**Background**
A drone brand that sells through its own web shop wants a ready-built 7-inch long-range FPV quadcopter, flown through goggles. Its customers film terrain and carry small loads far from the road. Damage in the post and after the first crash causes most returns in this class, so owners should be able to put common damage right themselves.

**Goals**
- Carry 2.5 kg besides the battery.
- Thrust of at least twice the all-up weight with that payload, in bursts of up to 10 s.
- 100 km/h in level flight without payload.
- Control and picture over 8 km in line of sight.
- View set by hand anywhere from level to 50 degrees up.
- A damaged arm or propeller replaced at home with hand tools, without soldering.
- 650 g without battery.

**Constraints**
- 15,000 a year.
- With propellers turning, it stays within a 460 mm square. It ships in a box 320 mm square inside, and the owner completes it with one spanner.
- Battery: six lithium cells, 22.2 V nominal and 25.2 V full, up to 850 g, 140 mm long and 50 mm wide, with an XT60 plug (60 A steady).
- It must take the trade's common spares: motors with four M3 screws on a 19 mm circle, and flight boards with M3 holes on a 30.5 mm square.
- The picture goes to analogue 5.8 GHz goggles.
- Dry weather, 0 to 40 °C, dust and grass. It lands on bare ground.
- Shop price 300 US dollars without battery, so at most 150 dollars to build. The price is fixed. If mass and price conflict, tell us what the price costs in grams.

# The design

**What the air must carry**

1. *Load cases.* I expect 0.72 kg empty. With 0.85 kg of battery and 2.5 kg of payload that is 4.07 kg, or 40 N. A loaded hover takes 10 N a rotor. I size each rotor for 23.5 N, 94 N in all. Battery and payload weigh 33 N, and at full thrust they press on the frame with 33 x 94/40 = 78 N.

2. *Rotor spacing.* The discs are 178 mm across. The battery lies on top, because underneath it would take every landing. Its underside is only 3.4 mm above the propeller hubs and the blades bow upward, so it must stay outside the discs in plan. On a 300 mm motor diagonal, the discs touch the corners of a centred 140 x 50 mm battery. At 340 mm they clear it by nearly 19 mm, and the swept square is 418 mm.

**A frame that the owner can mend**

3. *Separate arms.* A one-piece frame has fewer screws, but it needs a sheet about 280 mm square, mostly waste, and one bent arm scraps it. I clamp four loose arms between a 3 mm main plate and a 3 mm brace. Each root has three M3 screws driven from below: two into nuts clinched in the main plate, one into a post. The root is a fork, so the arm slides out past the stack screw's head while the boards stay in place.

4. *Aluminium, for the price.* Carbon laminate is about as stiff at these sections and little more than half as dense. It would take some 130 g off the estimated 295 g of arms and plates and meet the mass target if payload carrier and fuse stay under about 58 g, but thick carbon plate costs several times as much. The price is fixed, so the frame is aluminium. Pockets 2 mm deep in the hidden faces of brace and main plate win back some mass.

5. *Arm section, 15.5 x 6 mm.* The lever from outermost root screw to motor is 121 mm. Full thrust gives 23.5 x 121 / 74 mm³ = 38 MPa at that screw's hole, and an estimated 50 MPa in the thinner legs of the fork. Outside the root, bending stiffness is 3EI/L³ = 34 N/mm; with the root's own give I expect the motor to rise 0.9 mm. The arms should ring near 95 Hz (5,700 rpm), below the unladen hover at about 9,800 rpm; this is an estimate to be tested. Crashes decide the alloy: scaled from those 50 MPa, 7075-T6 yields at about 235 N at the motor, 6061-T6 at about 130 N.

6. *The bay.* Eight posts hold a 2 mm top plate 25 mm over the deck. The two boards on their grommets reach 21.6 mm with their lock nuts, and the screw ends 22 mm.

**Thrust from 22 volts**

7. *Direct-drive outrunners, 1,300 rpm/V.* At 45.4 A the 77 milliohm winding drops 3.5 V, which leaves 24,300 rpm. Torque is 45.4 x 7.3 mN m/A = 0.33 N m, so shaft power is 840 W. An ideal disc needs 462 W for 23.5 N, so the propeller must reach 55%. The loaded hover takes 0.33 x 10/23.5 = 0.14 N m, against 0.18 N m rated.

8. *Rotor.* Fourteen magnets of 0.35 g each pull outward with 61 N at 32,800 rpm, the free speed at 25.2 V. A 1 mm steel ring carries them and the flux, at about 39 MPa; it yields at 235 MPa. A turned aluminium bell joins ring, shaft and propeller.

9. *Stator.* Twenty sheets of 0.35 mm make its 7 mm. Sheets of 0.2 mm would cut eddy loss to a third but need 35 a motor; the price decides for 0.35 mm.

10. *Bearings.* Two 6 x 12 x 4 mm ball bearings sit against shoulders in the motor base. A squeezed O-ring under the lower bearing preloads them with about 10 N.

11. *Propellers.* Three blades in PA6-GF30, which is stiffer than polycarbonate. The chords climb about 82 mm a turn, or 33 m/s at 24,300 rpm, against the 28 m/s asked.

**Current and heat**

12. *Supply.* A loaded hover needs 4 x 128 W ideal. At 55% for the propeller and 85% for motor and controller that is about 1,100 W, or 50 A through the 60 A plug. Full throttle draws 4 x 45.4 = 182 A.

13. *Cooling.* The speed controller loses an estimated 14 W at 4 x 25 A. A finned extrusion sits over its high-side MOSFETs on heat-conducting adhesive.

14. *Leads.* Three leads from each motor run along the arm in a closed cover. The 12 AWG battery leads are tied to two posts, so a tug on the plug doesn't reach the solder. No two board plugs for camera, receiver and transmitter are alike.

**Seeing and hearing at 8 km**

15. *Radio.* Control runs at 915 MHz, where free-space loss is 8 dB below that at 2.4 GHz. Its antenna sits in two soft forks behind the main plate, more than 20 mm below the discs. A 2.5 W video transmitter feeds an antenna that unscrews for the box.

16. *Camera.* Two side screws are both pivot and clamp. The lens can tilt from 40 degrees down to 61 up, and its leads hang in a loop with slack for that.

**Making, at 15,000 a year**

- Arms, brace, main plate: routed from plate and anodised. The thick arms and the pockets need a cutter.
- Top plate and camera plates: 2 mm 6061-T6, stamped; a press stroke is cheaper than a routed outline.
- Posts, shafts, flux rings: turned. Bells and motor bases: turned and milled.
- Laminations, shaft washers, rubber pads: stamped.
- Propellers, tail mount, antenna forks: injection moulded. The tail mount's roof starts behind the receiver's bridge so that the mould opens.
- Wire covers and cooler: cut from extrusions.
- Boards: placed and reflowed. Straps: cut and sewn.
- Bought: bearings, magnets, winding wire, camera, transmitter, receiver, antennas, plug, capacitor, grommets, buckles and screws.

**Assembly and service**

1. Fit the stack screws, clinch the nuts, slide in the arms, add brace and posts.
2. Build and balance the motors; screw them on and lay the leads.
3. Fit speed controller, capacitor, flight controller, transmitter and camera.
4. Slide antenna forks and tail mount over the rear posts. The top plate traps them.
5. Fit top plate, pads and straps. Set the flight controller's current limits and test, then pack propellers and video antenna loose.

To change an arm, take out four motor screws and three root screws, peel off the wire cover and slide the arm out. The motor stays soldered. The cover needs new tape.

**Check against the brief**

- Payload 2.5 kg: missed as it stands, and still to be tested. Arms and motor torque allow it by calculation. On a nearly empty battery the plug has only 4 A to spare, on estimated efficiencies, so the hover current must be measured; above 60 A it needs more efficient propellers. The payload has no mount of its own and must be strapped on with the battery. Tape alone could let it fall on someone: before release it needs a carrier screwed to the frame. For that the buyer must name the load's size, and its place has to be worked out: on top it must clear battery and discs, and underneath it would take every landing unless the frame gets legs.
- Thrust twice the weight: 94/40 = 2.35 calculated; to be tested on a thrust stand.
- 10 s bursts: to be tested. The plug then carries three times its steady rating. The flight controller reads the current through its harness and is set to hold bursts to 182 A, since a full battery at 25.2 V would drive more, and to cut the current to 60 A after 10 s. A spare board needs the same settings. The loaded hover takes 50 A at 22.2 V, but 1,100 W / 19.8 V = 56 A at 3.3 V a cell; the test must show that the loaded craft then holds its height, and how long the plug needs to cool.
- 100 km/h and 8 km: to be tested. The metal frame may disturb the antennas.
- View: met, up to 61 degrees.
- Home repair: met for arm and propeller. A new motor needs soldering.
- 460 mm square: met, 418 mm.
- Box: met, about 280 mm with propellers and video antenna off. One 8 mm spanner fits both.
- Battery, motor and board interfaces, and analogue picture: met, with an XT60 plug, room for 140 x 50 mm between the discs, M3 holes on a 19 mm circle and a 30.5 mm square, and an analogue camera on a 5.8 GHz transmitter.
- Temperature: to be tested. I estimate the controller at 55 K over the air, and 39 K more after a burst. In air of 40 °C that makes 134 °C, for which laminate and parts must be chosen.
- Dust, grass and bare ground: to be tested. The frame lands on twelve screw heads, with 1.3 mm under the antenna forks; if they snag, they must sit higher.
- Mass 650 g: missed, at an estimated 722 g before payload carrier and fuse. Aluminium, chosen for the price, costs about 130 g against carbon.
- 150 dollars: not costed; a priced parts list with labour must settle it before release. Aluminium, thicker laminations and stamped plates serve it.

Weak spots: there is no fuse, and the plug is the only isolator. A crash that shorts a lead on the metal frame could start a fire. Before release the red battery lead needs a fuse that opens on such a short but bears 182 A for 10 s; its type has to be found by test, and a place worked out for it close to the plug, since it can't protect the lead ahead of it. Boards are open and bearings only shielded; if dirt gets in, they need a coating and rubber seals. O-ring preload may lie anywhere from 2 to 27 N. Thrust above the preload lifts the shaft's collar off the upper bearing, so bearing life needs a test. The model still lacks the payload carrier and the fuse.

design.py (build123d, millimetres) builds the pieces and their assembly, and ends with product, the parts list, where each made piece names the folder of its shop programs. Its other words: bodies: what moves as one, the first standing still; joins: how the copies of a body hold; joints: a tree, each at 0 in the pose drawn; holds_by: the pair that keeps a setting, or hand, or load; cables: drawn only; order: each copy with the way it comes from, and how far; show: about six seconds of the product at work; carries: the load of its use; yearly: how many are made in a year; spec: the ratings, loads, sizes and flows of such a product; drives: what moves each axis; tools: tool points with their payload; balances: it walks, flies, swims or balances. Part 1 of 2:

FILE: design.py
"""Seven-inch long-range FPV quadcopter. The nose points to -y, the port side to +x."""

import functools
import math

from build123d import *


UP = (Align.CENTER, Align.CENTER, Align.MIN)
DOWN = (Align.CENTER, Align.CENTER, Align.MAX)
QUARTERS = [(1, -1), (1, 1), (-1, 1), (-1, -1)]  # front left, rear left, rear right, front right
SIDES = (1, -1)

# ---- Frame
ARM_METAL, PLATE_METAL = "aluminium 7075-T6", "aluminium 6061-T6"
MOTOR_RADIUS = 170
BUTTON_D, BUTTON_H = 5.7, 1.65  # ISO 7380 M3 head; the frame stands on twelve of them
BRACE_T, ARM_T, MAIN_T, BAY_H, TOP_T, CHEEK_T = 3, 6, 3, 25, 2, 2
BRACE_Z = BUTTON_H
ARM_Z = BRACE_Z + BRACE_T
MAIN_Z = ARM_Z + ARM_T
DECK_Z = MAIN_Z + MAIN_T
TOP_Z = DECK_Z + BAY_H
ROOF_Z = TOP_Z + TOP_T
M2_CLEAR, M3_CLEAR, PRESS_NUT_HOLE = 2.2, 3.2, 4.2
STACK_PITCH = 30.5  # standard 30.5 x 30.5 M3 flight stack
STACK_ACCESS_D, STACK_SCREW_L = 5.5, 25
ROOT_NUTS = [(34.5, 34.5), (23, 9)]  # self-clinching, 5 from the edges
ROOT_POST = (16, 31)
NOSE_POST, TAIL_POST = (18, -66.5), (13, 92)
POST_D, POST_THREAD, POST_DRILLED, POST_CHAMFER = 5, 8, 10.5, 0.2
ARM_W = 15.5
ARM_EDGE = ARM_W / math.sqrt(2)  # x - y along an arm's flank
ROOT_GAP = 0.15  # each root from the centre line x = 0
MOTOR_PCD = 19  # standard 4 x M3 motor face on a 19 mm circle
SHAFT_ROOM_D, TIP_HOLE_D, TIP_HOLE_AT = 7.5, M3_CLEAR, 21.3
VTX_Y, VTX_PITCH = 61.5, 20
VTX_PATTERNS = [(VTX_PITCH, M2_CLEAR), (25.5, M2_CLEAR), (STACK_PITCH, 3)]
CHEEK_X, SLOT_PLAY, SLOT_RELIEF_D, PUNCH_CORNER = 12.3, 0.2, 1.8, 0.4
LOW_TAB_Y, LOW_TAB_L, TOP_TAB_Y, TOP_TAB_L = -55, 13, -56.5, 5
TAB_RELIEF_W, TAB_RELIEF_H = 2, 1  # beside each tab, so that the shoulder seats
CHEEK_NIP = 0.1  # the camera plates are this much taller than the posts, so that the top screws clamp them
CHEEK_LOW, CHEEK_HIGH = -CHEEK_NIP / 2, BAY_H + CHEEK_NIP / 2
PLATE_POCKET_DEPTH = 2  # in the faces of brace and main plate that lie on the arms

# Outlines as corners (x, y, radius)
FLANK = [(29, 12.7, 2), (36.8, 20.5, 2), (36.8, 36.8 - ARM_EDGE, 2)]
WAIST = [(30.5, 4, 2), (29, 6, 2)]
SHOULDER = [(36 - ARM_EDGE, 36, 2), (14, 36, 3), (4.5, 26.5, 2)]
BRACE_QUARTER = [*WAIST, *FLANK, (46.5, 46.5 - ARM_EDGE, 3), (45, 40.5, 3), (43 - ARM_EDGE, 43, 1), *SHOULDER]
MAIN_QUARTER = [*WAIST, *FLANK, (39.5, 39.5 - ARM_EDGE, 2), (39.5, 39.5, 3), (39.5 - ARM_EDGE, 39.5, 2), SHOULDER[0]]
MAIN_NOSE = [(4.5, -63, 2), (9.5, -70.5, 2), (21.3, -70.5, 3.5), (21.3, -62, 2), (17.2, -57, 2), (17.2, -50.5, 2), (18.7, -48.5, 2), (18.7, -36, 1.7)]
MAIN_TAIL = [(19.5, 36, 1.7), (19.5, 48.5, 2), (16.8, 51.5, 2), (16.8, 71.5, 2), (19, 74.5, 2), (19, 86, 2), (17, 88.5, 2), (17, 96.3, 3), (8.5, 96.3, 2), (6, 92.3, 3)]
NOSE_WINDOW = [(2, -46.5, 2), (6.8, -51, 1.1), (6.8, -47, 1.1), (5.4, -45.7, 1.5), (5.4, -41, 1.5), (6.8, -39.5, 1.1), (6.8, -34.5, 2), (2, -30.3, 1.1)]
TAIL_WINDOW = [(2, 47.5, 1.1), (4.5, 47.5, 1.1), (7, 50.5, 2), (7, 72, 1.1), (2, 68.5, 1.1)]
ROOT_HOLLOW = [(24, 13.5, 2), (32.5, 22, 2), (32.5, 28.5, 2), (29.5, 31.5, 2), (20.5, 31.5, 2), (20.5, 26.5, 2), (10.5, 26.5, 2), (3.5, 19.5, 2)]  # between a root's three screws
ROOT_INNER = [(ROOT_GAP, 22, 1), (ROOT_GAP, 19.5, 1), *ROOT_HOLLOW[::-1], (18.5, 13.5, 2), (18.5, 5, 2), (29, 5, 1)]  # a fork, which slides out past the stack screw's head
POCKET_QUARTER = [(18.5, 10.5, 2), (10.5, 10.5, 4.5), (10.5, 20, 4.5), (20, 20, 4), (20, 13.5, 2), *ROOT_HOLLOW]  # round the stack screw's boss
MOTOR_PAD = [(-13, ARM_W / 2, 2), (-9.5, 11.5, 3), (-5.5, 12.8, 2), (-4, 14.3, 2), (4, 14.3, 2), (5.5, 12.8, 2), (10, 10.5, 2), (13, 11.4, 2), (20, 7.8, 2),
             (21.3, 5.3, 2), (25.2, 3.6, 1.5)]
TOP_HALF = [(4.5, -58.3, 3), (10.5, -66, 2), (15, -70.7, 2), (21.3, -70.7, 3), (21.3, -63, 2), (17.5, -59, 2), (17.5, -40, 2), (20.5, -36, 2), (20.5, -27, 2),
            (17.5, -24, 2), (17.5, 24, 2), (20.5, 27, 2), (20.5, 35, 2), (17.5, 38, 2), (17.5, 96.3, 3.5), (7, 96.3, 2), (7, 84.5, 4)]
TOP_VENT, TOP_VENT_SIZE = (3.6, -44.5), (12, 3.2)
TOP_OVAL, TOP_OVAL_SIZE = (5, 29), (7.5, 4)
TOP_ROUND_Y, TOP_ROUND_D = 7, 7
CHEEK_FRONT = [(-66.5, CHEEK_HIGH, 0.5), (-72, 10.5, 2), (-68, CHEEK_LOW, 0.5)]  # (y, height over the deck, radius)
CHEEK_BACK = [(-34, CHEEK_LOW, 0.5), (-34, 9.5, 2), (-41, 17.5, 2), (-36.5, 23, 1), (-36.5, CHEEK_HIGH, 0.5)]
CHEEK_WINDOW = [(-57.5, 7, 1), (-53.5, 12.5, 3), (-53.5, 18.5, 2), (-63.5, 18.5, 1), (-57.5, 14.5, 3)]  # it curves round the camera's pivot
CHEEK_VENT, CHEEK_VENT_SIZE, CHEEK_VENT_LEAN = (-51, 21), (4.5, 1.8), 25
PAD_T, PAD_X, PAD_Y = 3, 17.5, (-2.5, 60)
PAD_HALF = [(0, 20, 2), (4, 23.5, 2), (9.7, 23.5, 2), (9.7, 18, 2), (7, 13, 3), (7, 8, 3), (10, 4, 3)]  # (inward from the edge, along, radius)
COVER_FROM, COVER_L, COVER_W, COVER_H, COVER_FOOT, COVER_WALL = 61, 74.5, 10.4, 4.8, 12, 1  # a closed section
SLEEVE_FROM, SLEEVE_L, SLEEVE_W, SLEEVE_H, SLEEVE_WALL = 141, 12, 9, 3.8, 0.5

# ---- Motor: 2807 outrunner, 12 slots and 14 poles, 1300 rpm/V. Heights are from the arm's top face.
MOTOR_D = 33.2
BASE_FOOT_D, BASE_D, BASE_FLOOR, BASE_WINDOW_H, BASE_RIM_H, BASE_RIM_BORE = 28, 32.6, 3, 3.6, 5, 30
MOTOR_SCREW_L = ARM_T + BASE_FLOOR
BASE_HUB_D, SPOKE_W, SPOKE_ROOT_D, SPOKE_FILLET = 15.6, 6, 17, 2
BEARING_BORE, BEARING_D, BEARING_W, BEARING_INNER_D, BEARING_OUTER_BORE = 6, 12, 4, 7.8, 8.2  # MR126ZZ
BEARING_H, BALL_D, BALL_CIRCLE = (1.7, 9.4), 1.2, 8.6
GLUE_LINE = 0.02
BEARING_SEAT_D, BEARING_SHOULDER_D = BEARING_D + GLUE_LINE, 10.6  # the outer rings are set in retaining compound, good to 175 C
TUBE_D, TUBE_H = 13.96, BEARING_H[1] + BEARING_W
STATOR_FLAT = 0.2  # in each sheet's bore and on the tube: it lines up the teeth
STATOR_D, STATOR_BORE, STATOR_H, SHEET_T, SHEETS, TEETH = 28, 14, 6, 0.35, 20, 12
YOKE_D, TOOTH_W, SHOE_D, SLOT_MOUTH = 17, 2, 26.2, 1.8
STACK_L = SHEET_T * SHEETS
SLOT_COAT, COAT_BORE, COAT_D = 0.2, 16, 27.6  # epoxy; the stack's seat and its air-gap face stay bare
COIL_FROM, COIL_TO, COIL_W, COIL_END = YOKE_D / 2 + SLOT_COAT, 12.4, (4.4, 6.2), 1.7
AIR_GAP, POLES, MAGNET_W = 0.2, 14, 4.8
RING_BORE, RING_H, RING_L, RING_CHAMFER = 31.2, 5.4, 9, 0.2
RING_TOP = RING_H + RING_L
SPIGOT_L, BELL_BORE = 1.4, 28.8
FINGER_L, MAGNET_PLAY = 2, 0.05  # fingers on the spigot space the magnets
BELL_SKIRT, BELL_BEVEL_H, BELL_TOP_D, BELL_TOP_H, BELL_SEAT_D, BELL_H = 15.2, 19.9, 30.8, 20.3, 12, 21
BELL_CEILING, BELL_HUB_D = 19.3, 9.5
BELL_SINK = 1  # a countersink in the propeller's seat, in which the vestige of the propeller's gate stands free
VENTS, VENT_H, VENT_L, VENT_W, VENT_FLOOR = 6, 17.5, 11.5, 3.2, 12.8
WASHER_D, WASHER_T = 8, 0.46
O_RING_CORD, O_RING_ROOM = 1, 0.75  # squeezed between washer and lower bearing, it preloads both bearings with about 10 N
SHAFT_FROM = BEARING_H[0] - O_RING_ROOM
JOURNAL_D = BEARING_BORE - 0.01  # slides in the bearings
COLLAR_D, COLLAR_T, BELL_BORE_D, BELL_PRESS = 7.6, 1, 6, 0.025
COLLAR_TOP = TUBE_H + COLLAR_T
SHAFT_SEAT_TOP, SHAFT_THREAD_FROM, SHAFT_TOP, PROP_THREAD = 20.5, 27, 37, 5  # M5 propeller shaft
SHAFT_TAPPED, SHAFT_DRILLED = 6, 9
LEAD_IN = 0.3

# ---- Propeller: 7 x 3.5 inch, three blades
PROP_PLASTIC = "PA6-GF30"
PROP_PITCH, ROOT_ANGLE, CAMBER = 3.5 * 25.4, 23, 0.03
TRAILING_T, TWIST_FROM = 0.4, 15  # inside this radius the blade flattens into the hub
HUB_D, HUB_H, HUB_BORE, HUB_DRAFT, BORE_DRAFT, BLADES = 13.2, 8.6, 5.05, 1.5, 0.7, 3
# Sections: radius, trailing edge, leading edge, thickness. Those of the root's blend also have a thick trailing edge, and a share by which they wrap round the hub.
ROOT_ROWS = [(3, -5.3, 5.3, 7.4, 5, 0), (6.2, -5.9, 5.9, 7.2, 4.6, 1), (7, -5.3, 5.4, 5.5, 2.8, 1), (8.5, -5.2, 5.5, 4.4, 1.7, 0.9), (11, -5.4, 6.2, 3.7, 1, 0.5), (15, -6.2, 7.3, 3.1, 0.5, 0)]
SPAN_ROWS = [(25.5, -8.4, 9.7, 2.2), (36, -9, 10.4, 1.8), (46.5, -8.6, 9.9, 1.5), (57, -8.1, 8.6, 1.35), (67.5, -7.5, 6.8, 1.25), (78, -6.9, 4.7, 1.15), (85.5, -6.5, 2.6, 1.1), (88.7, -5.6, -0.2, 1.05)]
BLADE_ROWS = [*ROOT_ROWS, *((*row, TRAILING_T, 0) for row in SPAN_ROWS)]
NUT_AF, NUT_FLANGE_D, NUT_HEX_H, NUT_H = 8, 10.5, 5, 7
ROTOR_NAMES = ["front left", "rear left", "rear right", "front right"]
BLADE_ANGLES = [109, 14.5, 49, 76]
VENT_ANGLES = [23, 2, 33, 48]

# ---- Board stack
BOARD_T, BOARD_HOLE, BOARD_CORNER = 1.6, 4, 3
ESC_W, ESC_L, FC_W = 42.7, 37, 37
M3_NUT_H, GROMMET_D, GROMMET_SHORT, GROMMET_LONG = 2.4, 6, 2, 4  # the grommets as squeezed, from 8 long
LOCK_NUT_H = 4
GROMMET_L = GROMMET_SHORT + BOARD_T + GROMMET_LONG
GROMMET_Z = DECK_Z + M3_NUT_H
ESC_Z = GROMMET_Z + GROMMET_SHORT
FC_Z = GROMMET_Z + GROMMET_L + GROMMET_LONG
PHASE_PAD_X, PHASE_PAD_Y = 19.1, (2, 6, 10)
HIGH_SIDE_X, MOSFET_W, MOSFET_H = 14.7, 3.6, 1.1  # the row of MOSFETs along each side, and the room that one takes
GAP_PAD_W, GAP_PAD_T = 5, 1.6  # dispensed; it cures with the cooler held at this height in a jig
COOLER_W, COOLER_L, COOLER_BASE, COOLER_H, COOLER_FIN, COOLER_FINS = 32, 24, 1.2, 3, 1, 8  # it ends 1.5 short of the motors' pads
BATTERY_PAD = (7.8, 15.3)
HARNESS_WAYS, VIDEO_WAYS, RECEIVER_WAYS, CAMERA_WAYS = 10, 6, 4, 3  # no two plugs on the flight controller are alike
CAP_D, CAP_L, CAP_Y, CAP_LEG_D, CAP_PITCH, CAP_PAD_Y = 12.5, 20, 21, 0.6, 5, 16.3
TIE_W, TIE_T, TIE_HEAD = 2.5, 1, (4.4, 4.4, 3.4)  # 100 x 2.5 cable tie
CAP_Z, CAP_TIE_Y = DECK_Z + TIE_T + CAP_D / 2, 24
LEAD_AT_CAP, LEAD_AT_POST = (8.2, 22.5), (9, 23.2)  # (x, z) of a battery lead where it is tied
SOCKET_H, SOCKET_L, PLUG_L = 2.9, 4.3, 2  # JST SH, 1 mm pitch
SOCKET_Y = FC_W / 2 - 0.8
FC_REAR_SOCKET_X = 5.5

# ---- Camera: 19 mm micro size with M2 side threads and an M12 lens
CAMERA_W, CAMERA_FRONT, CAMERA_BACK, CAMERA_CHAMFER = 19, 2.5, 7.5, 1.2  # the case, ahead of the pivot and behind it
CAMERA_Y, CAMERA_Z, CAMERA_TILT = -60.5, DECK_Z + BAY_H / 2, 12
CAMERA_DOWN, CAMERA_UP = 40, 61  # from level, to where the lens meets the main plate and the top plate
LENS_THREAD, LENS_SCREWED = 12, 4  # M12 x 0.5
LENS_RIM, PETAL_L, PETAL_W, PETAL_FLANK = 9, 2.5, 7, 40  # the sun hood ends in a petal above and one below
LENS_LOCK_RING = [(LENS_THREAD / 2, 0), (8, 0), (8, 1.5), (LENS_THREAD / 2, 1.5)]
LENS = [(LENS_THREAD / 2, -LENS_SCREWED), *LENS_LOCK_RING, (LENS_THREAD / 2, 3), (8.4, LENS_RIM - 0.5), (8.9, LENS_RIM + PETAL_L), (8.1, LENS_RIM + PETAL_L), (7.3, LENS_RIM - 1), (6.5, LENS_RIM - 1),
        (6.5, LENS_RIM - 0.2), (3.8, LENS_RIM - 0.2), (3, LENS_RIM - 1)]  # (radius, distance from the case)
LENS_DOME = LENS_RIM - 0.2
CAMERA_TAPPED, SPACER_D = 3, 4
CAMERA_LOOP_Z = DECK_Z + 3.5  # the camera's lead hangs down to here, so that it has slack over the whole tilt
SPACER_T = CHEEK_X - CHEEK_T / 2 - CAMERA_W / 2

# ---- Video transmitter, receiver, tail and antennas
VTX_W, VTX_L, VTX_H, SINK_H, VTX_FINS, VTX_TAPPED = 25, 37, 6.5, 4.5, 7, 4
EYE_Y, EYE_Z, EYE_D, FORK_W, FORK_RING_H, SLEEVE_D = 122, 6.3, 10, 4.6, 3.5, 8
SOFT_GRIP, DIPOLE_BODY_D = 0.2, 4.4  # the TPU pieces are moulded this much smaller than what they hold
EYE_BORE, FORK_BORE = DIPOLE_BODY_D - SOFT_GRIP, POST_D - SOFT_GRIP
SLEEVE_BORE = POST_D - 0.05  # the long sleeves slide on by hand; the top plate traps them
SLEEVE_SLOT_W, SLEEVE_SLOT_H, SLEEVE_SLOT_TURN = 1.8, 9.5, 20
FORK_SIDE = [(3, 0, 0), (10.5, 0, 3), (17, -6.5, 3), (30, -11.3, 0), (31.5, -2.7, 0), (12.5, 3.5, 4), (3, 3.5, 0)]  # (behind the post, over the deck, radius)
MOUNT_Z, MOUNT_H = DECK_Z + FORK_RING_H, BAY_H - FORK_RING_H
# Plans as corners (x, behind the posts, radius)
MOUNT_PLAN = [(17.2, -4.2, 3), (17.2, 6.5, 1.5), (12.8, 11, 2), (12.8, 19, 0), (9, 23.7, 0)]
MOUNT_MOUTH = [(15, -8, 0), (8.8, -1.8, 2), (8.8, 4, 2), (9.8, 7, 2), (9.8, 14, 0)]  # open above; the leads rise through it
MOUNT_ROOM = [(9.4, 10, 0), (9.4, 14.5, 0), (6.9, 17.5, 1.5), (6.9, 27, 0)]  # under the roof, open below and behind
MOUNT_WALL, MOUNT_DRAFT, SHUT_OFF_DRAFT, MOUNT_SLOPE_FROM = 2.2, 1, 3.5, 14.5
AERIAL_TUBE, AERIAL_TUBE_D, AERIAL_TUBE_BORE = (10, 20), 8, 3.5  # at the rear corners, for receivers with two straight aerials
AERIAL_TUBE_H, AERIAL_TUBE_SLANT = 18, 40  # each mouth faces its corner
BOSS_D, BOSS_FOOT_D, BOSS_H = 9.2, 12, 1.3  # round the antenna socket
SMA_TILT, SMA_DOWN_SLOPE, SMA_THREAD, SMA_PITCH, SMA_HOLE_D = 45, 6.2, 6.35, 0.706, 6.5  # SMA 1/4-36 bulkhead socket
SMA_SHOULDER_T, SMA_BARREL_L, SMA_CRIMP_D, SMA_CRIMP_L, SMA_LOCK_NUT_H = 2, 11.5, 3.2, 4, 1.8
SMA_NUT_FROM, SMA_NUT_L, SMA_HEX_L, SMA_NUT_AF, SMA_BARREL = 5, 9, 6, 8, SMA_BARREL_L - MOUNT_WALL
RECEIVER_W, RECEIVER_L, RECEIVER_H, POCKET_FROM, POCKET_L, POCKET_WALL = 12.6, 18, 3.6, 5, 7, 1.4  # a 12 x 12 x 3 board in its sleeve
POCKET_W, BRIDGE_H, RECEIVER_FROM = RECEIVER_W - SOFT_GRIP, RECEIVER_H + 2 * POCKET_WALL, POCKET_FROM - 0.5
BRIDGE_GAP = 9  # between the lips over the receiver; the antenna socket passes through it on its way in
MOUNT_ROOF_FROM = POCKET_FROM + POCKET_L  # the roof begins behind the receiver's bridge, so that the mould opens
WHIP_D, WHIP_CAP_D, WHIP_CAP_L = 3.8, 13.5, 14
WHIP_SLEEVE = [(2.9, 0), (2.9, 8), (2.4, 10), (2.4, 15)]  # (radius, from the plug): heat-shrink over the crimp
WHIP_PATH = [(22, 0), (51, 3.8), (72, 9), (95, 16), (116, 24), (135.5, 34.5)]  # (along the socket's axis, forward of it)
DIPOLE_SPAN, DIPOLE_WIRE, DIPOLE_BODY_L, DIPOLE_TIP_D, DIPOLE_TIP_L = 149, 1.5, 38, 2.8, 10
PLUG_AT, PLUG_WAY, PLUG_ACROSS = (12, 116, 61.5), (0.26, 0.72, 0.64), (0.77, 0.24, -0.59)
XT60_W, XT60_T, XT60_L, XT60_PINS, HOOD_L, BATTERY_WIRE = 15.6, 8, 13.5, 7.2, 10.5, 4.2  # XT60H
XT60_RIM, XT60_RIM_L, XT60_MOUTH, XT60_PIN_D = 0.4, 1.6, 7.5, 3.5
XT60_PIN = [(0, 2), (2.3, 2), (2.3, 4), (XT60_PIN_D / 2, 4), (XT60_PIN_D / 2, XT60_L - 0.5), (0, XT60_L - 0.5)]  # (radius, from the hood); the solder cup isn't drawn
HOOD_TONGUE, HOOD_GROOVE, HOOD_GROOVE_PITCH = (7, 1.2), (8, 0.6), 2.2

# ---- Straps. Each runs round circles (x, z, radius); a positive radius is a turn to the left.
STRAP_W, STRAP_T, STRAP_FOLD = 20, 1.5, 1.5
TAPE_T, HOOK_LEAD, LOOP_SHORT = 0.5, 20, 6  # hook and loop tape, as pressed together; the hooks begin before the flap lands, the loops end short of the buckle
STRAP_LAP, LAP_GAP, LAP_BEND, BOX_STITCH_L = 30, 0.02, 6, 20  # the end that is sewn round the buckle
SEAM_W, THREAD_W, THREAD_H = STRAP_W - 4, 0.5, 0.2
STRAP_Z = TOP_Z - STRAP_T / 2
BUCKLE_WIRE, BUCKLE_PITCH, BUCKLE_L, BUCKLE_R = 2.5, 10, 26.4, 3
STRAPS = {
    "front": dict(y=-14, bar=(35.6, 36.1), lean=58, under=[(-17, STRAP_Z - 20, 20)], side=(-29.5, 48.5, -11.5), top=(-8, 39, -28), down=[], bulge=(39.7, 48.4, 5.5), tip=(-42.4, 54.4)),
    "rear": dict(y=49.5, bar=(37.2, 25.5), lean=42, under=[(4, STRAP_Z - 10, 10)], side=(-29.5, STRAP_Z + 10, -10), top=(-19, 30.5, -29), down=[(8, 30.5, -19.5)],
                 bulge=(42.5, 35.4, 5), tip=(-42, 50.2)),
}


def turned(point, degrees):
    c, s = math.cos(math.radians(degrees)), math.sin(math.radians(degrees))
    return (point[0] * c - point[1] * s, point[0] * s + point[1] * c, *point[2:])


def with_x_mirror(corners):
    return [*corners, *((-x, y, r) for x, y, r in reversed(corners))]


def y_mirror(corners):
    return [(x, -y, r) for x, y, r in reversed(corners)]


def in_quarters(*points):
    return [(sx * x, sy * y) for x, y in points for sx, sy in QUARTERS]


def on_both_sides(*points):
    return [(side * x, y) for x, y in points for side in SIDES]


def square(pitch, y=0):
    return [(sx * pitch / 2, y + sy * pitch / 2) for sx, sy in QUARTERS]


def outline(corners):
    """A face through corners (x, y, radius), each rounded to its radius."""
    points, bends = [Vector(x, y) for x, y, _ in corners], []
    for k, (p, (_, _, r)) in enumerate(zip(points, corners)):
        back, on = (points[k - 1] - p).normalized(), (points[(k + 1) % len(points)] - p).normalized()
        half = math.radians(back.get_angle(on)) / 2
        reach = r / math.tan(half)
        bends.append((p + back * reach, p + (back + on).normalized() * (r / math.sin(half) - r), p + on * reach) if r else (p,))
    edges = []
    for bend, after in zip(bends, bends[1:] + bends[:1]):
        if len(bend) == 3:
            edges.append(Edge.make_three_point_arc(*bend))
        edges.append(Edge.make_line(bend[-1], after[0]))
    face = Face(Wire(edges))
    return face if face.normal_at().Z > 0 else -face


def spin(profile):
    """The solid of (radius, z) points turned about z."""
    return Solid.revolve(Face(Wire.make_polygon([(r, 0, z) for r, z in profile])), 360, Axis.Z)


# ---------------------------------------------------------------- Frame

STACK_HOLES = square(STACK_PITCH)
POSTS = [*on_both_sides(NOSE_POST), *in_quarters(ROOT_POST), *on_both_sides(TAIL_POST)]
MOTOR_HOLES = [turned((MOTOR_PCD / 2, 0), 45 + 90 * k) for k in range(4)]


def make_arm():
    pad = [(MOTOR_RADIUS + u, v, r) for u, v, r in MOTOR_PAD]
    root = [turned(corner, -45) for corner in [*SHOULDER, *ROOT_INNER, *FLANK]]
    with BuildPart() as arm:
        with BuildSketch():
            add(outline([*root, *y_mirror(pad)[::-1], *pad[::-1]]))
            with Locations(*(turned(p, -45) for p in [*ROOT_NUTS, ROOT_POST]), *((MOTOR_RADIUS + x, y) for x, y in MOTOR_HOLES)):
                Circle(M3_CLEAR / 2, mode=Mode.SUBTRACT)
            for x, d in ((MOTOR_RADIUS, SHAFT_ROOM_D), (MOTOR_RADIUS + TIP_HOLE_AT, TIP_HOLE_D)):
                with Locations((x, 0)):
                    Circle(d / 2, mode=Mode.SUBTRACT)
        extrude(amount=ARM_T)
    return arm.part


def plate_pocket():
    return outline(with_x_mirror([*y_mirror(POCKET_QUARTER), *POCKET_QUARTER]))


def tab_slots():
    """Routed slots for the lower tabs of the two camera plates, each relieved in its four corners."""
    with BuildSketch(mode=Mode.PRIVATE) as slots:
        with Locations(*on_both_sides((CHEEK_X, LOW_TAB_Y))):
            Rectangle(CHEEK_T + SLOT_PLAY, LOW_TAB_L + SLOT_PLAY)
            with GridLocations(0, LOW_TAB_L + SLOT_PLAY - SLOT_RELIEF_D, 1, 2):
                SlotCenterToCenter(CHEEK_T + SLOT_PLAY, SLOT_RELIEF_D)
    return slots.sketch


def top_slot(side):
    """The corners of the punched slot for a camera plate's upper tab."""
    return [(side * CHEEK_X + sx * (CHEEK_T + SLOT_PLAY) / 2, TOP_TAB_Y + sy * (TOP_TAB_L / 2 + PUNCH_CORNER), PUNCH_CORNER) for sx, sy in QUARTERS]


def tab(y, length, edge, height):
    """The corners of a camera plate's tab and its two reliefs, from front to back. A negative height points down."""
    floor = edge - math.copysign(TAB_RELIEF_H, height)
    half = [(length / 2, edge + height), (length / 2, floor), (length / 2 + TAB_RELIEF_W, floor), (length / 2 + TAB_RELIEF_W, edge)]
    return [(y + u, h, r) for u, h, r in with_x_mirror([(-u, h, PUNCH_CORNER) for u, h in half[::-1]])]


CHEEK_OUTLINE = [*CHEEK_FRONT, *tab(LOW_TAB_Y, LOW_TAB_L, CHEEK_LOW, CHEEK_NIP - MAIN_T), *CHEEK_BACK, *tab(TOP_TAB_Y, TOP_TAB_L, CHEEK_HIGH, TOP_T - CHEEK_NIP)[::-1]]
CHEEK_PIVOT = (CAMERA_Y, CAMERA_Z - DECK_Z)


def make_brace():
    with BuildPart() as brace:
        with BuildSketch():
            add(outline(with_x_mirror([*y_mirror(BRACE_QUARTER), *BRACE_QUARTER])))
            with Locations(*in_quarters(*ROOT_NUTS, ROOT_POST)):
                Circle(M3_CLEAR / 2, mode=Mode.SUBTRACT)
            with Locations(*STACK_HOLES):
                Circle(STACK_ACCESS_D / 2, mode=Mode.SUBTRACT)
        extrude(amount=BRACE_T)
        with BuildSketch(Plane.XY.offset(BRACE_T)):
            add(plate_pocket())
        extrude(amount=-PLATE_POCKET_DEPTH, mode=Mode.SUBTRACT)
    return brace.part


def make_main_plate():
    slots = tab_slots()
    with BuildPart() as plate:
        with BuildSketch():
            add(outline(with_x_mirror([*MAIN_NOSE, *y_mirror(MAIN_QUARTER), *MAIN_QUARTER, *MAIN_TAIL])))
            for window in (NOSE_WINDOW, TAIL_WINDOW):
                for side in SIDES:
                    add(outline([(side * x, y, r) for x, y, r in window]), mode=Mode.SUBTRACT)
            add(slots, mode=Mode.SUBTRACT)
            with Locations(*POSTS, *STACK_HOLES):
                Circle(M3_CLEAR / 2, mode=Mode.SUBTRACT)
            with Locations(*in_quarters(*ROOT_NUTS)):
                Circle(PRESS_NUT_HOLE / 2, mode=Mode.SUBTRACT)
            for pitch, d in VTX_PATTERNS:
                with Locations(*square(pitch, VTX_Y)):
                    Circle(d / 2, mode=Mode.SUBTRACT)
        extrude(amount=MAIN_T)
        with BuildSketch():
            add(plate_pocket())
        extrude(amount=PLATE_POCKET_DEPTH, mode=Mode.SUBTRACT)
    return plate.part


def make_top_plate():
    with BuildPart() as plate:
        with BuildSketch():
            add(outline(with_x_mirror(TOP_HALF)))
            with Locations(*POSTS):
                Circle(M3_CLEAR / 2, mode=Mode.SUBTRACT)
            for side in SIDES:
                add(outline(top_slot(side)), mode=Mode.SUBTRACT)
            with Locations(*on_both_sides(TOP_VENT)):
                SlotOverall(*TOP_VENT_SIZE, rotation=90, mode=Mode.SUBTRACT)
            with Locations(*in_quarters(TOP_OVAL)):
                SlotOverall(*TOP_OVAL_SIZE, rotation=90, mode=Mode.SUBTRACT)
            with Locations((0, -TOP_ROUND_Y), (0, TOP_ROUND_Y)):
                Circle(TOP_ROUND_D / 2, mode=Mode.SUBTRACT)
        extrude(amount=TOP_T)
    return plate.part


def make_camera_plate():
    """Lies flat: its x is the aircraft's y, its y the height over the deck."""
    with BuildPart() as plate:
        with BuildSketch():
            add(outline(CHEEK_OUTLINE))
            add(outline(CHEEK_WINDOW), mode=Mode.SUBTRACT)
            with Locations(CHEEK_VENT):
                SlotOverall(*CHEEK_VENT_SIZE, rotation=CHEEK_VENT_LEAN, mode=Mode.SUBTRACT)
            with Locations(CHEEK_PIVOT):
                Circle(M2_CLEAR / 2, mode=Mode.SUBTRACT)
        extrude(amount=CHEEK_T)
    return plate.part


def drill_point(d):
    return d / 2 / math.tan(math.radians(59))


def blind_thread(size, pitch, tapped, drilled):
    """A tapped hole that rises from z = 0, with its tap drill and the drill's point."""
    core = size - pitch
    return spin([(0, 0), (size / 2, 0), (size / 2, tapped), (core / 2, tapped), (core / 2, drilled), (0, drilled + drill_point(core))])


def make_post():
    with BuildPart() as post:
        Cylinder(POST_D / 2, BAY_H, align=UP)
        chamfer(post.edges().filter_by(GeomType.CIRCLE), POST_CHAMFER)
        with Locations(Location(), Location((0, 0, BAY_H), (180, 0, 0))):
            add(blind_thread(3, 0.5, POST_THREAD, POST_DRILLED), mode=Mode.SUBTRACT)
    return post.part


def make_battery_pad():
    with BuildPart() as pad:
        with BuildSketch():
            add(outline([*PAD_HALF, *y_mirror(PAD_HALF)]))
        extrude(amount=PAD_T)
    return pad.part


COVER_OUTSIDE = [(x, y) for x, y, _ in with_x_mirror([(COVER_FOOT / 2, 0, 0), (COVER_FOOT / 2, COVER_WALL, 0), (COVER_W / 2, COVER_WALL, 0), (COVER_W / 2, COVER_H - 0.6, 0),
                                                      (COVER_W / 2 - 0.6, COVER_H, 0)])]
COVER_INSIDE = [(x, y) for x, y, _ in with_x_mirror([(COVER_W / 2 - COVER_WALL, COVER_WALL, 0), (COVER_W / 2 - COVER_WALL, COVER_H - COVER_WALL, 0)])]


def make_wire_cover():
    with BuildPart() as cover:
        with BuildSketch(Plane.YZ):
            Polygon(*COVER_OUTSIDE, align=None)
            Polygon(*COVER_INSIDE, align=None, mode=Mode.SUBTRACT)
        extrude(amount=COVER_L)
    return cover.part


def make_lead_sleeve():
    with BuildPart() as sleeve:
        with BuildSketch(Plane.YZ):
            with Locations((0, SLEEVE_H / 2)):
                RectangleRounded(SLEEVE_W, SLEEVE_H, 1.5)
                RectangleRounded(SLEEVE_W - 2 * SLEEVE_WALL, SLEEVE_H - 2 * SLEEVE_WALL, 1.5 - SLEEVE_WALL, mode=Mode.SUBTRACT)
        extrude(amount=SLEEVE_L)
    return sleeve.part


# ---------------------------------------------------------------- Motor

BASE_OUTSIDE = [(BASE_FOOT_D / 2, 0), (BASE_D / 2, BASE_FLOOR - 0.6), (BASE_D / 2, BASE_RIM_H)]
BELL_OUTSIDE = [(MOTOR_D / 2, RING_TOP), (MOTOR_D / 2, BELL_SKIRT), (BELL_TOP_D / 2, BELL_BEVEL_H), (BELL_TOP_D / 2 - 0.6, BELL_TOP_H), (BELL_SEAT_D / 2 + 0.7, BELL_TOP_H),
                (BELL_SEAT_D / 2, BELL_H)]
SPIGOT_D = RING_BORE - 2 * GLUE_LINE


def base_window():
    """The room between two spokes of the base, on the +x side."""
    with BuildSketch(mode=Mode.PRIVATE) as window:
        reach, apex = BASE_D / 2 + 3, SPOKE_W / math.sqrt(2)
        Polygon((apex, 0), (reach, apex - reach), (reach, reach - apex), align=None)
        Circle(SPOKE_ROOT_D / 2, mode=Mode.SUBTRACT)
        fillet(window.vertices().sort_by(Axis.X)[:2], SPOKE_FILLET)
    return window.sketch


def make_motor_base():
    seat, shoulder = BEARING_SEAT_D / 2, BEARING_SHOULDER_D / 2
    with BuildPart() as base:
        add(spin([(seat + LEAD_IN, 0), *BASE_OUTSIDE, (BASE_RIM_BORE / 2, BASE_RIM_H), (BASE_RIM_BORE / 2, BASE_FLOOR), (BASE_HUB_D / 2, BASE_FLOOR),
                  (BASE_HUB_D / 2, STATOR_H), (TUBE_D / 2, STATOR_H), (TUBE_D / 2, TUBE_H - LEAD_IN), (TUBE_D / 2 - LEAD_IN, TUBE_H), (seat + LEAD_IN, TUBE_H),
                  (seat, TUBE_H - LEAD_IN), (seat, BEARING_H[1]), (shoulder, BEARING_H[1]), (shoulder, BEARING_H[0] + BEARING_W), (seat, BEARING_H[0] + BEARING_W), (seat, LEAD_IN)]))
        window = base_window()
        with BuildSketch():
            with PolarLocations(0, 4):
                add(window)
        extrude(amount=BASE_WINDOW_H, mode=Mode.SUBTRACT)
        with Locations(*MOTOR_HOLES):
            Cylinder(1.5, BASE_FLOOR, align=UP, mode=Mode.SUBTRACT)
        with Locations((TUBE_D / 2 - STATOR_FLAT, 0, STATOR_H)):
            Box(1, TUBE_D, TUBE_H, align=(Align.MIN, Align.CENTER, Align.MIN), mode=Mode.SUBTRACT)
    return base.part


def stator_section(grown=0):
    """Shoes, teeth and yoke, grown into the slots."""
    with BuildSketch(mode=Mode.PRIVATE) as section:
        Circle(STATOR_D / 2)
        Circle(SHOE_D / 2 - grown, mode=Mode.SUBTRACT)
        with PolarLocations(STATOR_D / 2, TEETH, start_angle=180 / TEETH):
            Rectangle(3, SLOT_MOUTH - 2 * grown, mode=Mode.SUBTRACT)
        with PolarLocations(0, TEETH):
            Rectangle((SHOE_D + STATOR_D) / 4, TOOTH_W + 2 * grown, align=(Align.MIN, Align.CENTER))
        Circle(YOKE_D / 2 + grown)
    return section.sketch


def make_lamination():
    section = stator_section()
    with BuildPart() as sheet:
        with BuildSketch():
            add(section)
            Circle(STATOR_BORE / 2, mode=Mode.SUBTRACT)
            with Locations((STATOR_BORE / 2 - STATOR_FLAT, 0)):
                Rectangle(2 * STATOR_FLAT, STATOR_BORE / 3, align=(Align.MIN, Align.CENTER))
        extrude(amount=SHEET_T)
    return sheet.part


def make_slot_insulation():
    """Lines the slots and covers both ends of the stack, whose underside is z = 0.."""
    iron, coated = stator_section(), stator_section(SLOT_COAT)
    with BuildPart() as coat:
        with BuildSketch(Plane.XY.offset(-SLOT_COAT)):
            add(coated)
            Circle(COAT_D / 2, mode=Mode.INTERSECT)
            Circle(COAT_BORE / 2, mode=Mode.SUBTRACT)
        extrude(amount=STACK_L + 2 * SLOT_COAT)
        with BuildSketch():
            add(iron)
        extrude(amount=STACK_L, mode=Mode.SUBTRACT)
    return coat.part


def make_winding():
    """Twelve coils of enamelled wire, joined under the stator by their cross-overs."""
    with BuildPart() as coil:
        for x, width in zip((COIL_FROM, COIL_TO), COIL_W):
            with BuildSketch(Plane.YZ.offset(x)):
                with Locations((0, STACK_L / 2)):
                    RectangleRounded(width, STACK_L + 2 * COIL_END, 1.4)
        loft()
        with Locations((0, 0, -SLOT_COAT)):
            Box(STATOR_D, TOOTH_W + 2 * SLOT_COAT, STACK_L + 2 * SLOT_COAT, align=(Align.MIN, Align.CENTER, Align.MIN), mode=Mode.SUBTRACT)
    with BuildPart() as winding:
        with PolarLocations(0, TEETH):
            add(coil.part)
        add(spin([(COIL_TO - 1.6, 0.2 - COIL_END), (COIL_TO - 0.4, 0.2 - COIL_END), (COIL_TO - 0.4, -2 * SLOT_COAT), (COIL_TO - 1.6, -2 * SLOT_COAT)]))
    return winding.part


def make_magnet():
    with BuildPart() as magnet:
        with BuildSketch():
            Circle(SPIGOT_D / 2)
            Circle(STATOR_D / 2 + AIR_GAP, mode=Mode.SUBTRACT)
            Rectangle(MOTOR_D, MAGNET_W, align=(Align.MIN, Align.CENTER), mode=Mode.INTERSECT)
        extrude(amount=STACK_L)
    return magnet.part


def make_flux_ring():
    with BuildPart() as ring:
        Cylinder(MOTOR_D / 2, RING_L, align=UP)
        Cylinder(RING_BORE / 2, RING_L, align=UP, mode=Mode.SUBTRACT)
        chamfer(ring.edges().filter_by(GeomType.CIRCLE).group_by(Axis.Z)[-1].sort_by(SortBy.RADIUS)[0], RING_CHAMFER)
    return ring.part


def make_bell():
    bore, low = BELL_BORE_D / 2, RING_TOP - SPIGOT_L - FINGER_L
    with BuildPart() as bell:
        add(spin([(bore + LEAD_IN, COLLAR_TOP), (BELL_HUB_D / 2, COLLAR_TOP), (BELL_HUB_D / 2, BELL_CEILING), (BELL_BORE / 2, BELL_CEILING), (BELL_BORE / 2, low),
                  (SPIGOT_D / 2 - LEAD_IN, low), (SPIGOT_D / 2, low + LEAD_IN), (SPIGOT_D / 2, RING_TOP), *BELL_OUTSIDE, (bore + BELL_SINK, BELL_H), (bore, BELL_H - BELL_SINK),
                  (bore, COLLAR_TOP + LEAD_IN)]))
        with BuildSketch(Plane.XY.offset(low)):
            with PolarLocations(SPIGOT_D / 2, POLES):
                Rectangle(4, MAGNET_W + MAGNET_PLAY)
        extrude(amount=FINGER_L, mode=Mode.SUBTRACT)
        for k in range(VENTS):
            with BuildSketch(Plane.YZ.rotated((0, 0, 360 * k / VENTS)).offset(VENT_FLOOR)):
                with Locations((0, VENT_H)):
                    SlotOverall(VENT_L, VENT_W)
            extrude(amount=MOTOR_D / 2, mode=Mode.SUBTRACT)
    return bell.part


def make_balancing_putty():
    """A dab under the bell's top."""
    with BuildPart() as dab:
        Sphere(1, arc_size2=0, align=DOWN)
    return dab.part


SHAFT_OUTSIDE = [(JOURNAL_D / 2 - LEAD_IN, SHAFT_FROM), (JOURNAL_D / 2, SHAFT_FROM + LEAD_IN), (JOURNAL_D / 2, TUBE_H), (COLLAR_D / 2, TUBE_H), (COLLAR_D / 2, COLLAR_TOP),
                 ((BELL_BORE_D + BELL_PRESS) / 2, COLLAR_TOP), ((BELL_BORE_D + BELL_PRESS) / 2, SHAFT_SEAT_TOP - 0.5), (PROP_THREAD / 2, SHAFT_SEAT_TOP),
                 (PROP_THREAD / 2, SHAFT_TOP - 0.5), (PROP_THREAD / 2 - 0.5, SHAFT_TOP)]


def make_shaft():
    with BuildPart() as shaft:
        add(spin([(0, SHAFT_FROM), *SHAFT_OUTSIDE, (0, SHAFT_TOP)]))
        with Locations((0, 0, SHAFT_FROM)):
            add(blind_thread(3, 0.5, SHAFT_TAPPED, SHAFT_DRILLED), mode=Mode.SUBTRACT)
    return shaft.part


def make_ring(outside, bore, height):
    with BuildPart() as ring:
        Cylinder(outside / 2, height, align=UP)
        Cylinder(bore / 2, height, align=UP, mode=Mode.SUBTRACT)
    return ring.part


def make_bearing_ring(inner):
    """The inner ring carries the balls, drawn as one ring; the outer has the groove that they run in."""
    with BuildPart() as ring:
        add(make_ring(BEARING_INNER_D, BEARING_BORE, BEARING_W) if inner else make_ring(BEARING_D, BEARING_OUTER_BORE, BEARING_W))
        with Locations((0, 0, BEARING_W / 2)):
            Torus(BALL_CIRCLE / 2, BALL_D / 2 + 0.03 * (not inner), mode=Mode.ADD if inner else Mode.SUBTRACT)
    return ring.part


def make_preload_ring():
    with BuildPart() as ring:
        Torus((JOURNAL_D + O_RING_CORD) / 2, O_RING_CORD / 2)
    return ring.part


def make_shaft_washer():
    return make_ring(WASHER_D, M3_CLEAR, WASHER_T)


# ---------------------------------------------------------------- Propeller

# (share of the chord from the trailing edge, share of the thickness): a NACA four-digit section
AIRFOIL = [(0, 0), (0.1, 0.22), (0.3, 0.6), (0.5, 0.88), (0.7, 1), (0.85, 0.89), (0.95, 0.59), (0.9875, 0.32)]


def camber_line(row, share, hand):
    """A point in the middle of a blade's thickness. hand: 1 turns anticlockwise seen from above, -1 clockwise."""
    radius, trailing, leading, _, _, wrap = row
    slope = min(PROP_PITCH / (2 * math.pi * radius), math.tan(math.radians(ROOT_ANGLE)))
    chord = leading - trailing
    rise = chord * ((share - 0.5) * slope * 0.92 + 4 * CAMBER * share * (1 - share))
    across, z = hand * (trailing + share * chord), HUB_H / 2 - 0.1 + rise * min(1, radius / TWIST_FROM) ** 2
    return Vector(radius, across, z) * (1 - wrap) + Vector(turned((radius, 0, z), math.degrees(across / radius))) * wrap

def blade_section(row, hand):
    """One curve runs from the trailing edge over the back, round the nose and along the face."""
    thickness, edge = row[3:5]
    half = lambda share, full: (full * thickness + (1 - full) * edge * (1 - share)) / 2
    back, face = ([camber_line(row, share, hand) + Vector(0, 0, way * half(share, full)) for share, full in AIRFOIL] for way in SIDES)
    from_nose = [math.sqrt(1 - share) for share, _ in AIRFOIL]
    skin = Edge.make_spline([*back, camber_line(row, 1, hand), *face[::-1]], parameters=[*(-s for s in from_nose), 0, *from_nose[::-1]])
    return Wire([skin, Edge.make_line(face[0], back[0])])


@functools.cache
def make_propeller(hand):
    with BuildPart() as propeller:
        Cone(HUB_D / 2, HUB_D / 2 - HUB_H * math.tan(math.radians(HUB_DRAFT)), HUB_H, align=UP)
        with PolarLocations(0, BLADES):
            add(Solid.make_loft([blade_section(row, hand) for row in BLADE_ROWS]))
        Cone(HUB_BORE / 2, HUB_BORE / 2 + HUB_H * math.tan(math.radians(BORE_DRAFT)), HUB_H, align=UP, mode=Mode.SUBTRACT)
    return propeller.part


def make_propeller_cw():
    return make_propeller(-1)


def make_propeller_ccw():
    return make_propeller(1)


def make_propeller_nut():
    with BuildPart() as nut:
        with BuildSketch():
            RegularPolygon(NUT_AF / 2, 6, major_radius=False)
        extrude(amount=NUT_HEX_H)
        add(spin([(0, 0), (NUT_FLANGE_D / 2, 0), (NUT_FLANGE_D / 2, 0.7), (NUT_AF / 2 - 0.2, 1.6), (NUT_AF / 2 - 0.2, NUT_H - 0.8), (NUT_AF / 2 - 0.9, NUT_H), (0, NUT_H)]))
        Cylinder(PROP_THREAD / 2, NUT_H, align=UP, mode=Mode.SUBTRACT)
    return nut.part


# ---------------------------------------------------------------- Boards and what sits on them


def make_board(width, length):
    with BuildPart() as board:
        with BuildSketch():
            RectangleRounded(width, length, BOARD_CORNER)
            with Locations(*STACK_HOLES):
                Circle(BOARD_HOLE / 2, mode=Mode.SUBTRACT)
        extrude(amount=BOARD_T)
    return board.part


def make_speed_controller():
    return make_board(ESC_W, ESC_L)


def make_flight_controller():
    return make_board(FC_W, FC_W)


def make_cooler():
    """An extruded heat spreader over the speed controller."""
    with BuildPart() as cooler:
        with BuildSketch(Plane.YZ):
            Rectangle(COOLER_L, COOLER_BASE, align=(Align.CENTER, Align.MIN))
            with GridLocations((COOLER_L - COOLER_FIN) / (COOLER_FINS - 1), 0, COOLER_FINS, 1):
                Rectangle(COOLER_FIN, COOLER_H, align=(Align.CENTER, Align.MIN))
        extrude(amount=COOLER_W / 2, both=True)
    return cooler.part


def make_gap_pad():
    """A bead of heat-conducting adhesive, as it cures round a row of six MOSFETs.."""
    with BuildPart() as pad:
        Box(GAP_PAD_W, COOLER_L, GAP_PAD_T, align=UP)
        with Locations(*((0, side * y) for y in PHASE_PAD_Y for side in SIDES)):
            Box(MOSFET_W, MOSFET_W, MOSFET_H, align=UP, mode=Mode.SUBTRACT)
    return pad.part


def make_grommet():
    flange, neck, above = GROMMET_D / 2, BOARD_HOLE / 2, GROMMET_SHORT + BOARD_T
    with BuildPart() as grommet:
        add(spin([(1.5, 0), (flange, 0), (flange, GROMMET_SHORT), (neck, GROMMET_SHORT), (neck, above), (flange, above), (flange, GROMMET_L), (1.5, GROMMET_L)]))
    return grommet.part


def make_socket(ways):
    """A side-entry JST SH socket with its keyed plug in it; the mouth is at y = 0 and faces -y."""
    with BuildPart() as socket:
        Box(ways + 2, SOCKET_L, SOCKET_H, align=(Align.CENTER, Align.MIN, Align.MIN))
        with Locations((0, 0, SOCKET_H / 2)):
            Box(ways + 1, PLUG_L, SOCKET_H - 0.8, align=(Align.CENTER, Align.MAX, Align.CENTER))
    return socket.part


def make_capacitor():
    """The can rises from z = 0; the legs hang below it, cranked toward +y onto their pads."""
    crank, reach = CAP_Z - ESC_Z - BOARD_T - CAP_LEG_D / 2, CAP_Y - CAP_PAD_Y + 1
    with BuildPart() as capacitor:
        Cylinder(CAP_D / 2, CAP_L, align=UP)
        fillet(capacitor.edges().filter_by(GeomType.CIRCLE), 0.8)
        for x, _ in on_both_sides((CAP_PITCH / 2, 0)):
            with BuildLine() as leg:
                FilletPolyline((x, 0, 0), (x, 0, -0.8), (x, crank, -2.3), (x, crank, -reach), radius=1)
            with BuildSketch():
                with Locations((x, 0)):
                    Circle(CAP_LEG_D / 2)
            sweep(path=leg.wire())
    return capacitor.part


def make_capacitor_tie():
    """Binds the capacitor, whose axis is z, between the two battery leads.."""
    x, y = LEAD_AT_CAP[0], LEAD_AT_CAP[1] - CAP_Z
    rounds = [(0, 0, CAP_D / 2), (x, y, BATTERY_WIRE / 2), (0, 0, CAP_D / 2), (-x, y, BATTERY_WIRE / 2)]
    with BuildPart() as tie:
        with BuildSketch():
            for grown, mode in ((TIE_T, Mode.ADD), (0, Mode.SUBTRACT)):
                circles = [(x, y, r + grown) for x, y, r in rounds]
                runs = [tangent(a, b) for a, b in zip(circles, circles[1:] + circles[:1])]
                with BuildLine():
                    for (start, end, heading), after in zip(runs, runs[1:] + runs[:1]):
                        Line(start, end)
                        TangentArc(end, after[0], tangent=(math.cos(heading), math.sin(heading)))
                make_face(mode=mode)
        extrude(amount=TIE_W / 2, both=True)
        with Locations((0, CAP_D / 2 + TIE_T / 2)):
            Box(*TIE_HEAD, rotation=(-90, 0, 0), align=UP)
    return tie.part


def make_lead_tie():
    """Crossed round a post on z and a battery lead at -x, it takes the pull off the lead's pad.."""
    apart = ROOT_POST[0] - LEAD_AT_POST[0]
    with BuildPart() as tie:
        Cylinder(POST_D / 2 + TIE_T, TIE_W)
        Box(apart, TIE_W, TIE_W, align=(Align.MAX, Align.CENTER, Align.CENTER))
        with Locations((0, POST_D / 2 + TIE_T / 2)):
            Box(*TIE_HEAD, rotation=(-90, 0, 0), align=UP)
        with Locations(Location((-apart, 0, 0), (90, 0, 0))):
            Cylinder(BATTERY_WIRE / 2 + TIE_T, TIE_W)
            Cylinder(BATTERY_WIRE / 2, TIE_W, mode=Mode.SUBTRACT)
        Cylinder(POST_D / 2, TIE_W, mode=Mode.SUBTRACT)
    return tie.part


def make_camera_case():
    """Its pivot is the x axis; it looks along -y."""
    with BuildPart() as case:
        with Locations((0, -CAMERA_FRONT, 0)):
            Box(CAMERA_W, CAMERA_FRONT + CAMERA_BACK, CAMERA_W, align=(Align.CENTER, Align.MIN, Align.CENTER))
        chamfer(case.edges().filter_by(Axis.X), CAMERA_CHAMFER)
        with Locations(Plane.XZ.offset(CAMERA_FRONT)):
            Cylinder(LENS_THREAD / 2, LENS_SCREWED + 0.3, align=DOWN, mode=Mode.SUBTRACT)
        for side in SIDES:
            with Locations((side * (CAMERA_W - CAMERA_TAPPED) / 2, 0, 0)):
                Cylinder(1, CAMERA_TAPPED, rotation=(0, 90, 0), mode=Mode.SUBTRACT)
    return case.part


def make_camera_lens():
    with BuildPart() as lens:
        with BuildSketch(Plane.XZ):
            with BuildLine():
                Polyline((0, LENS_DOME), (0, -LENS_SCREWED), *LENS)
                TangentArc((0, LENS_DOME), LENS[-1], tangent=(1, 0))
            make_face()
        revolve(axis=Axis.Z)
        with BuildSketch(Plane.XZ):
            with Locations((0, LENS_RIM)):
                Rectangle(CAMERA_W, PETAL_L, align=(Align.CENTER, Align.MIN))
                Trapezoid(PETAL_W + 2 * PETAL_L / math.tan(math.radians(PETAL_FLANK)), PETAL_L, PETAL_FLANK, align=(Align.CENTER, Align.MIN), mode=Mode.SUBTRACT)
        extrude(amount=CAMERA_W / 2, both=True, mode=Mode.SUBTRACT)
    return lens.part


def make_heat_sink():
    """The video transmitter's foot. Its fins face down, over the main plate's windows."""
    with BuildPart() as sink:
        with BuildSketch():
            RectangleRounded(VTX_W, VTX_L, 2)
        extrude(amount=SINK_H)
        with GridLocations(2.2, 0, VTX_FINS, 1):
            Box(1.1, VTX_L, 2.5, align=UP, mode=Mode.SUBTRACT)
        with Locations(*square(VTX_PITCH)):
            Cylinder(1, VTX_TAPPED, align=UP, mode=Mode.SUBTRACT)
    return sink.part


def make_video_transmitter():
    """Its board, with the screening can on top.."""
    with BuildPart() as transmitter:
        with BuildSketch(Plane.XY.offset(SINK_H)):
            RectangleRounded(VTX_W, VTX_L, 2)
        extrude(amount=1)
        with BuildSketch(Plane.XY.offset(SINK_H)):
            RectangleRounded(VTX_W - 5, VTX_L - 5, 1)
        extrude(amount=VTX_H - SINK_H)
    return transmitter.part


def make_receiver():
    with BuildPart() as receiver:
        Box(RECEIVER_W, RECEIVER_L, RECEIVER_H, align=(Align.CENTER, Align.MIN, Align.MIN))
        fillet(receiver.edges().filter_by(Axis.Y), 0.8)
    return receiver.part


# ---------------------------------------------------------------- Tail

SMA_SEAT = Location((0, MOUNT_SLOPE_FROM, MOUNT_H), (-SMA_TILT, 0, 0)) * Location((0, SMA_DOWN_SLOPE, 0))
MOUNT_SHUT_OFF = Plane(Location((0, MOUNT_ROOF_FROM, BRIDGE_H), (-90 - SHUT_OFF_DRAFT, 0, 0)))  # faces backward


def mount_room():
    """Under the tail mount's roof."""
    with BuildPart(mode=Mode.PRIVATE) as room:
        with BuildSketch():
            add(outline(with_x_mirror(MOUNT_ROOM)))
        extrude(amount=MOUNT_H - MOUNT_WALL, taper=SHUT_OFF_DRAFT)
        split(bisect_by=Plane(SMA_SEAT).offset(-MOUNT_WALL), keep=Keep.BOTTOM)
        split(bisect_by=MOUNT_SHUT_OFF)
    return room.part


def mount_mouth():
    """Between the tail mount's sleeves, round the receiver's bridge."""
    with BuildPart(mode=Mode.PRIVATE) as mouth:
        with BuildSketch(Plane.XY.offset(MOUNT_H)):
            add(outline(with_x_mirror([(x + MOUNT_H * math.tan(math.radians(MOUNT_DRAFT)), y, r) for x, y, r in MOUNT_MOUTH])))
        extrude(amount=-MOUNT_H, taper=MOUNT_DRAFT)
        split(bisect_by=MOUNT_SHUT_OFF, keep=Keep.BOTTOM)
        with BuildSketch(Plane.YZ):
            with Locations((POCKET_FROM + POCKET_L, 0)):
                Trapezoid(2 * POCKET_L, BRIDGE_H, 90 - SHUT_OFF_DRAFT, align=(Align.CENTER, Align.MIN))
        extrude(amount=TAIL_POST[0], both=True, mode=Mode.SUBTRACT)
        with Locations((0, MOUNT_ROOF_FROM / 2, POCKET_WALL + RECEIVER_H)):
            Box(BRIDGE_GAP, MOUNT_ROOF_FROM, POCKET_WALL, align=UP)
    return mouth.part


def aerial_tubes(d, draft=0):
    with BuildPart(mode=Mode.PRIVATE) as tubes:
        with BuildSketch():
            with Locations(AERIAL_TUBE):
                Circle(d / 2)
        extrude(amount=MOUNT_H, taper=draft)
        split(bisect_by=Plane(Location((*AERIAL_TUBE, AERIAL_TUBE_H), 45) * Location((0, 0, 0), (0, AERIAL_TUBE_SLANT, 0))), keep=Keep.BOTTOM)
        mirror(about=Plane.YZ)
    return tubes.part


def post_bores():
    """The two bores of the tail mount, each with a slot in its outer wall. The slot's flanks lean, and so does the end of the blade that moulds it."""
    lean = SLEEVE_SLOT_H * math.tan(math.radians(SHUT_OFF_DRAFT))
    with BuildPart(mode=Mode.PRIVATE) as slot:
        with BuildSketch(Plane.YZ):
            add(outline(with_x_mirror([(SLEEVE_SLOT_W / 2 + lean, 0, 0), (SLEEVE_SLOT_W / 2, SLEEVE_SLOT_H, SLEEVE_SLOT_W / 2 - 0.1)])))
        extrude(amount=SLEEVE_D)
        split(bisect_by=Plane(Location((SLEEVE_D - POST_D / 2, 0, SLEEVE_SLOT_H), (0, 90 - SHUT_OFF_DRAFT, 0))), keep=Keep.BOTTOM)
    with BuildPart(mode=Mode.PRIVATE) as bores:
        with Locations(Location((TAIL_POST[0], 0), SLEEVE_SLOT_TURN)):
            Cylinder(SLEEVE_BORE / 2, MOUNT_H, align=UP)
            add(slot.part)
        mirror(about=Plane.YZ)
    return bores.part


def receiver_pocket(start):
    with BuildPart(mode=Mode.PRIVATE) as pocket:
        with Locations((0, start, POCKET_WALL)):
            Box(POCKET_W, MOUNT_ROOF_FROM - start, RECEIVER_H, align=(Align.CENTER, Align.MIN, Align.MIN))
    return pocket.part


def make_tail_mount(drilled=True):
    """Slips over the tail posts; its origin lies between them."""
    tubes, rooms = aerial_tubes(AERIAL_TUBE_D, MOUNT_DRAFT), [mount_room(), mount_mouth(), post_bores(), aerial_tubes(AERIAL_TUBE_BORE), receiver_pocket(0)]
    with BuildPart() as mount:
        with BuildSketch():
            add(outline(with_x_mirror(MOUNT_PLAN)))
        extrude(amount=MOUNT_H, taper=MOUNT_DRAFT)
        split(bisect_by=Plane(SMA_SEAT), keep=Keep.BOTTOM)
        add(tubes)
        with Locations(SMA_SEAT):
            Cone(BOSS_FOOT_D / 2, BOSS_D / 2, BOSS_H, align=UP)
            if drilled:
                Hole(SMA_HOLE_D / 2, MOUNT_WALL)
        for room in rooms:
            add(room, mode=Mode.SUBTRACT)
    return mount.part


def make_antenna_fork():
    """One of the two arms that carry the receiver's antenna; its origin is the foot of a tail post."""
    with BuildPart() as fork:
        with BuildSketch(Plane.YZ):
            add(outline(FORK_SIDE))
            with Locations((EYE_Y - TAIL_POST[1], EYE_Z - DECK_Z)):
                Circle(EYE_D / 2)
                Circle(EYE_BORE / 2, mode=Mode.SUBTRACT)
        extrude(amount=FORK_W / 2, both=True)
        with BuildSketch():
            Circle(SLEEVE_D / 2)
            with Locations((0, 5)):
                Trapezoid(SLEEVE_D, 10 - SLEEVE_D / 2, 74)
            with Locations((0, 1)):
                Rectangle(SLEEVE_D, 2)
        extrude(amount=FORK_RING_H)
        Cylinder(FORK_BORE / 2, FORK_RING_H, align=UP, mode=Mode.SUBTRACT)
    return fork.part


def make_antenna_socket():
    """Its shoulder bears on the underside of the tail mount's roof, whose slope is z = 0."""
    with BuildPart() as socket:
        with BuildSketch(Plane.XY.offset(-MOUNT_WALL)):
            RegularPolygon(SMA_NUT_AF / 2, 6, major_radius=False, rotation=30)
        extrude(amount=-SMA_SHOULDER_T)
        with Locations((0, 0, -MOUNT_WALL)):
            Cylinder(SMA_THREAD / 2, SMA_BARREL_L, align=UP)
            Cylinder(SMA_CRIMP_D / 2, SMA_SHOULDER_T + SMA_CRIMP_L, align=DOWN)
    return socket.part


def make_socket_nut():
    with BuildPart() as nut:
        with BuildSketch():
            RegularPolygon(SMA_NUT_AF / 2, 6, major_radius=False, rotation=30)
            Circle(SMA_THREAD / 2, mode=Mode.SUBTRACT)
        extrude(amount=SMA_LOCK_NUT_H)
    return nut.part
